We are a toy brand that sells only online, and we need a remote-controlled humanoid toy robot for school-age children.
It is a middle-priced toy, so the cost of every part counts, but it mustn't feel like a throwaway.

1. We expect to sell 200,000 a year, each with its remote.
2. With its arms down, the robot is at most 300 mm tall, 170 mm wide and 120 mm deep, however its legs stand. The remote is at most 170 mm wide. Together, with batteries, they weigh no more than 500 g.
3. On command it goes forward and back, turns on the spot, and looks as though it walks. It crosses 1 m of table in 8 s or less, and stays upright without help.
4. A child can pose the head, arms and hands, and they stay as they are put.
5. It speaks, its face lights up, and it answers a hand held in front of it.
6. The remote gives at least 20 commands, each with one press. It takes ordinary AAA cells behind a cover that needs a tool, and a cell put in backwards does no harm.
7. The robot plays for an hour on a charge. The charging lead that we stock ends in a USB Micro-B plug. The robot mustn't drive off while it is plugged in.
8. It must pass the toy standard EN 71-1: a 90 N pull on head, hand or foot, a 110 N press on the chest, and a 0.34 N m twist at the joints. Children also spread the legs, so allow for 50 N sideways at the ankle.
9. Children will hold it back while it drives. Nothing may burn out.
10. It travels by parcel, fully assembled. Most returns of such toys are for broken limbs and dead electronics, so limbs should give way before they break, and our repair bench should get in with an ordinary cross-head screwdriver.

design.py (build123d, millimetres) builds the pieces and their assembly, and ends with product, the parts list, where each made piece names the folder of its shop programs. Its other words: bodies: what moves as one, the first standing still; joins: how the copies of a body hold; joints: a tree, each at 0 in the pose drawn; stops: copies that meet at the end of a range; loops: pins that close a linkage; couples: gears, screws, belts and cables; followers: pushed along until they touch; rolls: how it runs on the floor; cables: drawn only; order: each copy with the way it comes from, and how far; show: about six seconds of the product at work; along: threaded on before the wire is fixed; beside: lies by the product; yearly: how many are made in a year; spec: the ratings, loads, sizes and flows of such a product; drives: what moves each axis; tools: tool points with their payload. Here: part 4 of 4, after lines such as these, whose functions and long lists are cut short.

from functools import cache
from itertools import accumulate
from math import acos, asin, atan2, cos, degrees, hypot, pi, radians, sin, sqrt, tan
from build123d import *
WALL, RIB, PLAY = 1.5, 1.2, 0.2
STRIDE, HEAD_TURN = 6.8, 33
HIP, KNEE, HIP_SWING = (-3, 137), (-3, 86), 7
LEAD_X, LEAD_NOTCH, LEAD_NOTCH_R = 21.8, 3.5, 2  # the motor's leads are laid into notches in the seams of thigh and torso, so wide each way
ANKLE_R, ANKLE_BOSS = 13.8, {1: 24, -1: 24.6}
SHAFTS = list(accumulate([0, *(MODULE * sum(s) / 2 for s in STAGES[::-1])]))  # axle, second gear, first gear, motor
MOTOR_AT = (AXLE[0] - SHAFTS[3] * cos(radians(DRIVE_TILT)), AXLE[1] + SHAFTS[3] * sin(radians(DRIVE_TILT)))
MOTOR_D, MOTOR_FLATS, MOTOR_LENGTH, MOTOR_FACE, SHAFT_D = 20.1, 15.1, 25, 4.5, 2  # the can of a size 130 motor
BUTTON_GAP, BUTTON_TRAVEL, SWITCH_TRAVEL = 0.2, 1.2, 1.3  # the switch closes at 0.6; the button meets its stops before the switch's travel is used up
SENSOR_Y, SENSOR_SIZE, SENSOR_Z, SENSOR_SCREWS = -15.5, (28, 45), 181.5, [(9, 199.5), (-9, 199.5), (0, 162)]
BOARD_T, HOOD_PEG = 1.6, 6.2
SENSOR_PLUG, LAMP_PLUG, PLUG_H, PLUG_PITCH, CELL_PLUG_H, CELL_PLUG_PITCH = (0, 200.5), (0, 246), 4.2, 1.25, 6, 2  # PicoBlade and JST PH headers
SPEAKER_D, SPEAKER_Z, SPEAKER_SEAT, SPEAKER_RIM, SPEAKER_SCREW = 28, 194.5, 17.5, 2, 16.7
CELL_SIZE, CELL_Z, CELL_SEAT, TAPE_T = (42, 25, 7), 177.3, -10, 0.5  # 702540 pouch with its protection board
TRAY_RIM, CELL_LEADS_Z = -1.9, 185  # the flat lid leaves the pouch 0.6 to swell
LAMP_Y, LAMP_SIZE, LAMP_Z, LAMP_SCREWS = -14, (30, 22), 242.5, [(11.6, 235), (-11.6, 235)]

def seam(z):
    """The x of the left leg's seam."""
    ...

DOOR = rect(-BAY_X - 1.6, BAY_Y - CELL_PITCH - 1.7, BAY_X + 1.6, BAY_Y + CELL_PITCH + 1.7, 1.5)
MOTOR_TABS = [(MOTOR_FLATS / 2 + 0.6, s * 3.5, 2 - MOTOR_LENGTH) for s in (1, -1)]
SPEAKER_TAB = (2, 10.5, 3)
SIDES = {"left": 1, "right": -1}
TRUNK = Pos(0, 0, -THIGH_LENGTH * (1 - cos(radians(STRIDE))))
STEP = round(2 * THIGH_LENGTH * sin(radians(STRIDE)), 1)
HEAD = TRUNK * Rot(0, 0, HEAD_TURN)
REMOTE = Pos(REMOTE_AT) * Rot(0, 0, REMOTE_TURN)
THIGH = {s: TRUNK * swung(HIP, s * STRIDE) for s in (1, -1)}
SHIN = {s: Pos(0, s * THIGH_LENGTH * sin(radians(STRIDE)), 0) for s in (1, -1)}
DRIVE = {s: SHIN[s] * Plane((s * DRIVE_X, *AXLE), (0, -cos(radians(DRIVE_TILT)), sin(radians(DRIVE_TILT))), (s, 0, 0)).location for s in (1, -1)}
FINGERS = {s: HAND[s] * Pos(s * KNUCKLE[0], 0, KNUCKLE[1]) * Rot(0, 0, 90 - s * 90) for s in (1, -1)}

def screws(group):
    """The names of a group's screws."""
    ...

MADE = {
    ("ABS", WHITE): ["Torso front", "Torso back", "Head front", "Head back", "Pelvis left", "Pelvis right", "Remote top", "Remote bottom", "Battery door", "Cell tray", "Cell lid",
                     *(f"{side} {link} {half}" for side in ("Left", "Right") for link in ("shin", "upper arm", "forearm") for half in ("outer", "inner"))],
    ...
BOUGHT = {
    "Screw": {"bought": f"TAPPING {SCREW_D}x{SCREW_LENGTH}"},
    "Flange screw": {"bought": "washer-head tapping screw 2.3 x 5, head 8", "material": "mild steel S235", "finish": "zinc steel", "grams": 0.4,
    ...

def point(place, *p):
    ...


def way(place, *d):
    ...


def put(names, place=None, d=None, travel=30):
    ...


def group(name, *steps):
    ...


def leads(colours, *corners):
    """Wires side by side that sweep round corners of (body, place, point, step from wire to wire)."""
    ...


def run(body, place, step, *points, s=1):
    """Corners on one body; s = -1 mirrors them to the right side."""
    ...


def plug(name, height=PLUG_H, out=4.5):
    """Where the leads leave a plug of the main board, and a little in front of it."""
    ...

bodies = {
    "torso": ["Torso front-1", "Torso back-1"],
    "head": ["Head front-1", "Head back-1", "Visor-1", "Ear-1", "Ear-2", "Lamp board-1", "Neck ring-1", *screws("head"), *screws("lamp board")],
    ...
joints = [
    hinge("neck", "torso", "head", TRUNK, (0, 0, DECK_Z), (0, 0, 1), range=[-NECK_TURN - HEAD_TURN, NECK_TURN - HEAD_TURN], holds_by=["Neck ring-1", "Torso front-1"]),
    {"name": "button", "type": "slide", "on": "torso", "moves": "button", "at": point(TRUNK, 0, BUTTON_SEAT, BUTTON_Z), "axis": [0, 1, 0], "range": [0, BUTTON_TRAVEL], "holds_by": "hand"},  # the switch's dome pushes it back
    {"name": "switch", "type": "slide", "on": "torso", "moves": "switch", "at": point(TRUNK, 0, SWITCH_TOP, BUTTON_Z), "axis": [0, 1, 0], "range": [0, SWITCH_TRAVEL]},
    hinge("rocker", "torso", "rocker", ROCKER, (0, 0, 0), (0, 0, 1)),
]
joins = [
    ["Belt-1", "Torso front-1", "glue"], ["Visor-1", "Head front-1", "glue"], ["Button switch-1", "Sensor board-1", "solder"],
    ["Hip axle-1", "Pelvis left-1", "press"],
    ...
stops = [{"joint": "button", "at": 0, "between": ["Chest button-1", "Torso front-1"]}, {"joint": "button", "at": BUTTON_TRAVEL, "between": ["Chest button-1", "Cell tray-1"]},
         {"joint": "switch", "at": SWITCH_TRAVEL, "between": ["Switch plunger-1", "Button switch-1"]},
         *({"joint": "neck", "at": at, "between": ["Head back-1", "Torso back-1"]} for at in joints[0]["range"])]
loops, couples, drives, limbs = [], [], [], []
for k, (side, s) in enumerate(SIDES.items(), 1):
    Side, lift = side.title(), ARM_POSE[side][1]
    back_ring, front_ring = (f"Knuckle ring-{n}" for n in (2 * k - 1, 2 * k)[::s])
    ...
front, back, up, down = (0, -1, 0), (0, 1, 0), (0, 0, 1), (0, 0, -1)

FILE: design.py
order = [
    *limbs,
    group("legs", put("Pelvis left-1"), put("Hip axle-1", TRUNK, (-1, 0, 0), 50), put("Rocker-1", TRUNK, (-1, 0, 0), 50), put("Pelvis right-1", TRUNK, (-1, 0, 0), 40), put(screws("pelvis"), TRUNK, (-1, 0, 0)),
          *(put(name, TRUNK, (s, 0, 0), 40) for k, (side, s) in enumerate(SIDES.items(), 1) for name in (f"@{side} leg", f"Hip screw-{k}", f"{side.title()} thigh panel-1", screws(f"{side} thigh panel")))),
    group("head", put("Head front-1"), put("Visor-1", HEAD, back), put("Lamp board-1", HEAD, back), put(screws("lamp board"), HEAD, back), put(["Ear-1", "Ear-2"], HEAD, back),
          put("Head back-1", HEAD, back), put(screws("head"), HEAD, back), put("Neck ring-1", HEAD, down)),
    group("hood", put("Sensor hood-1"), put(["Emitter lens-1", "Emitter lens-2"], TRUNK, back)),
    group("sensor", put("Sensor board-1"), put(["Button switch-1", "Switch plunger-1"], TRUNK, front), put("@hood", TRUNK, front)),
    group("back", put("Torso back-1"), put("Speaker-1", TRUNK, front), put(["Flange screw-1", "Flange screw-2"], TRUNK, front), put("Main board-1", TRUNK, front), put(screws("main board"), TRUNK, front)),
    group("remote top", put("Remote top-1"), put(["Shield rim-1", "Left wing pad-1", "Right wing pad-1"], REMOTE, up), put("Shield lens-1", REMOTE, down)),
    *(group(f"minus contact {k}", put(f"Cell contact-{k + 1}"), put(f"Cell spring-{k}", REMOTE, (s, 0, 0))) for k, s in ((1, 1), (2, -1))),
    group("remote", put("Remote bottom-1"), *(put(name, REMOTE, down) for name in (["Cell contact-1", "Cell contact-4"], "@minus contact 1", "@minus contact 2")),
          put("Emitter-1", REMOTE, up), put("Remote board-1", REMOTE, up), put("Keypad-1", REMOTE, up),
          put("@remote top", REMOTE, up), put(screws("remote"), REMOTE, down), put(["AAA cell-1", "AAA cell-2"], REMOTE, down),
          {"put": ["Battery door-1"], "turn": {"at": point(REMOTE, 0, DOOR[0][1], WALL), "axis": way(REMOTE, 1, 0, 0), "angle": -14}, "path": [way(REMOTE, 0, 3.2, -0.8), way(REMOTE, 0, 0, -20)]},
          put("Door screw-1", REMOTE, down)),
    put("Torso front-1"), put("Belt-1", TRUNK, front), put(["Lens window-1", "Chest button-1"], TRUNK, back, 40), put("@sensor", TRUNK, back, 40), put(screws("sensor board"), TRUNK, back),
    *(put(name, TRUNK, back) for name in ("Cell tray-1", "Foam tape-1", "Cell-1", "Cell lid-1", screws("cell box"))),
    put("@legs", TRUNK, back, 60), put("@head", TRUNK, back, 60), put("@left arm", TRUNK, back, 120), put("@right arm", TRUNK, back, 60),
    put("@back", TRUNK, back, 50), put(screws("torso"), TRUNK, back), put("@remote", REMOTE, up),
]

# Electrics of the robot
# VBUS   5 V 0.3 A from the micro-USB socket in the back, to the TP4056 charger, which sits on the cell's side of VBAT's MOSFET and watches the cell's thermistor (white lead), and to a transistor that shuts this MOSFET, so that all but the charger is off
# VBAT   3.7 V from the cell's three leads, through a 1.1 A resettable fuse and a 4 A MOSFET: 0.5 A walking, 1.1 A at the peak with both wheels held
# Stop         the slide switch, which carries only the MOSFET's gate current and cuts VBAT with it
# Motors       the two 1 A bridges of a DRV8847, each limited to 0.42 A by its shunt, against 0.2 A running; a jammed motor takes 0.9 W; a pair of leads over the hip and through the knee to each foot
# Speaker      the voice chip's own bridge through 10 ohm, 0.23 A and 0.44 W at the peak; a pair of leads
# Visor lamps  a transistor, 40 mA; a pair of leads through the neck
# Sensors      two infrared emitters, their receiver and the chest button, on the controller's pins; six leads
# Plugs        each job has its own, so that no lead fits another's header: PicoBlade 2-way for the motors, 3-way for the lamps, 4-way for the speaker, 6-way for the sensors; JST PH for the cell
# The remote has 3 V, 80 mA from two AAA cells whose contacts, like the emitter's legs, are soldered into its board
# The leads' keyed plugs, the hot-melt glue that relieves them at the motors and the speaker, and the slide switch's stroke aren't drawn
PAIR, ACROSS, OUTER_PINS = ("red", "black"), (PLUG_PITCH, 0, 0), (2 * PLUG_PITCH, 0, 0)
sensor_back, lamp_back, tab = SENSOR_Y + BOARD_T + PLUG_H, LAMP_Y + BOARD_T + PLUG_H, (SPEAKER_SEAT - SPEAKER_TAB[2], SPEAKER_Z + SPEAKER_TAB[1])
cables = [  # those that cross from the front shell to the back have a loop, so that they are plugged in with the back 50 away
    *leads(("red", "black", "white"), *run("torso", TRUNK, (CELL_PLUG_PITCH, 0, 0), plug("cell", CELL_PLUG_H)[0]), *run("torso", TRUNK, (1.1, -1.1, 0), (16, -7.2, 197)),
           *run("torso", TRUNK, (0, -1.1, 0), (7, -7.2, 198.6), (-2, -7.2, 198.6), (-9, -7.2, 198.6), (-9, -7.2, 192.2), (-2, -7.2, 192.2), (21, -7, 192.2), (28, -7, 192.2),
                (28, -6, CELL_LEADS_Z), (CELL_SIZE[0] / 2, -6, CELL_LEADS_Z))),
    *leads(("red", "black", "yellow", "green", "blue", "white"),
           *run("torso", TRUNK, ACROSS, plug("sensor")[0], (1, 1.3, 197), (1, 1.3, 190), (1, 5.8, 183), (1, 5.8, 175), (1, 5.8, 168), (0, 0, 168), (0, 0, 175), (0, 0, 191), (0, -1, SENSOR_PLUG[1]), (0, sensor_back, SENSOR_PLUG[1]))),
    *leads(PAIR, *run("torso", TRUNK, ACROSS, *plug("speaker"), (-12.5, -1, 204), (-7, 5.5, 206)), *run("torso", TRUNK, (2 * SPEAKER_TAB[0], 0, 0), (0, tab[0] - 4.5, tab[1]), (0, *tab))),
    *leads(PAIR, *run("torso", TRUNK, OUTER_PINS, plug("lamp")[0]), *run("torso", TRUNK, ACROSS, plug("lamp")[1], (-5.5, -3.5, 204), (0, 0, 209), (0, 0, 216)),
           *run("head", HEAD, ACROSS, (0, 0, 225), (0, 0, 234), (0, 19, 236), (0, 19, 253), (0, 3, 253), (0, -1, LAMP_PLUG[1])), *run("head", HEAD, OUTER_PINS, (0, lamp_back, LAMP_PLUG[1]))),
]
for side, s in SIDES.items():
    tab_x, tab_y, tab_z = MOTOR_TABS[0]
    cables += leads(PAIR, *run("torso", TRUNK, ACROSS, *plug("left motor", out=3.8), (18.3, 0.8, 180), s=s), *run("torso", TRUNK, (0.9, 0.9, 0), (18.3, 1.5, 186), s=s),
                    *run("torso", TRUNK, (0, PLUG_PITCH, 0), (18.3, 1.5, 194), (10, 1.5, 194), (10, 1.5, 172), (12, 1.2, 163), (20, 0, 161), s=s),
                    *run("torso", TRUNK, (0, PLUG_PITCH, 0), (19.8, -2, 154), s=s), *run("torso", TRUNK, (0.9, 0.9, 0), (LEAD_X - 0.4, HIP[0], 149.5), s=s),
                    *run(f"{side} thigh", THIGH[s], ACROSS, (LEAD_X + 0.8, HIP[0], 143.4), (23.6, -9.6, 140.5), (25, -10, 131), s=s),
                    *run(f"{side} thigh", THIGH[s], ACROSS, (27.5, -2, 122), (28.6, 0.5, 101), (29.4, 1.8, 91), (29.6, 1.6, 83), (29.9, -2.2, 79), s=s),
                    *run(f"{side} shin", SHIN[s], ACROSS, (30.5, -1.5, 70), (30.5, 7, 56), (28, 6, 45), s=s),
                    *((f"{side} shin", DRIVE[s], (SHAFTS[3] + tab_x + out, -s * up, MOTOR_FACE + tab_z + back), (0, s * step, 0)) for out, up, back, step in ((2.5, 4, 11, 3), (0.3, 0, 6, 2 * tab_y), (0, 0, 1.2, 2 * tab_y))))

product = {
    "name": "Remote-controlled humanoid toy robot",
    "yearly": 200000,
    "pieces": {name: {"folder": name.lower().replace(" ", "_"), "material": material, "finish": finish}
               for (material, finish), names in MADE.items() for name in names} | BOUGHT,
    "bodies": bodies,
    "joins": joins,
    "joints": joints,
    "stops": stops,
    "loops": loops,
    "couples": couples,
    "followers": [{"joint": "switch", "between": ["Switch plunger-1", "Chest button-1"], "toward": -1}],
    "drives": drives,
    "tools": [{"on": f"Fingers-{k}", "at": point(FINGERS[s], -4, 0, -6.5), "payload_kg": 0} for k, s in ((1, 1), (2, -1))],
    "rolls": {"along": [0, -1, 0], "wheels": [[f"{side} {name}", f"{piece}-{k}"] for k, side in enumerate(SIDES, 1) for name, piece in (("wheel", "Tyre"), ("roller", "Roller"))]},
    "beside": ["Remote bottom-1"],
    "cables": cables,
    "order": order,
    "show": [
        {"light": True, "move": {"neck": -HEAD_TURN, "button": BUTTON_TRAVEL}, "seconds": 0.5},
        {"move": {"button": 0, "roll": -4 * STEP}, "seconds": 0.9},
        *({"move": {"roll": (n - 3) * STEP, "left hip": hip, "left shoulder": left, "right shoulder": right}, "seconds": 0.55}
          for n, (hip, left, right) in enumerate([(2 * STRIDE, -80, 30), (0, -28, -22)] * 2)),
        {"move": {"neck": -75, "left shoulder": 55, "right shoulder": 110, "left arm lift": 45, "right arm lift": 50, "left elbow": 70, "right elbow": 70}, "seconds": 1.1},
        {"move": {"left wrist": 70, "right wrist": 70, "left fingers": 60, "right fingers": 60, "left elbow": 20, "right elbow": 20}, "seconds": 0.7},
        {"move": {name: 0 for name in ("neck", *(f"{side} {axis}" for side in SIDES for axis in ("shoulder", "arm lift", "elbow", "wrist", "fingers")))}, "seconds": 1},
    ],
    "spec": {
        "grams": 451,  # the robot's 366 and an estimated 85 for the remote with its cells
        "volts": 3.7, "watts": 1.8, "run_hours": 1,
        "loads": [  # the pull, press and twist of toy standard EN 71-1
            *({"on": name, "newtons": 90, "way": [0, 0, z]} for name, z in (("Head front-1", 1), ("Right hand front-1", -1), ("Left shin outer-1", -1))),
            {"on": "Left shin outer-1", "newtons": 50, "way": [1, 0, 0], "at": point(SHIN[1], seam(MOTOR_AT[1]) + ANKLE_BOSS[1], *MOTOR_AT)},  # a child spreads the legs
            {"on": "Chest button-1", "newtons": 110, "way": [0, 1, 0]},
            *({"joint": name, "newton_metres": 0.34} for name in ("neck", "left arm lift", "left elbow", "left hip")),
        ],
    },
}
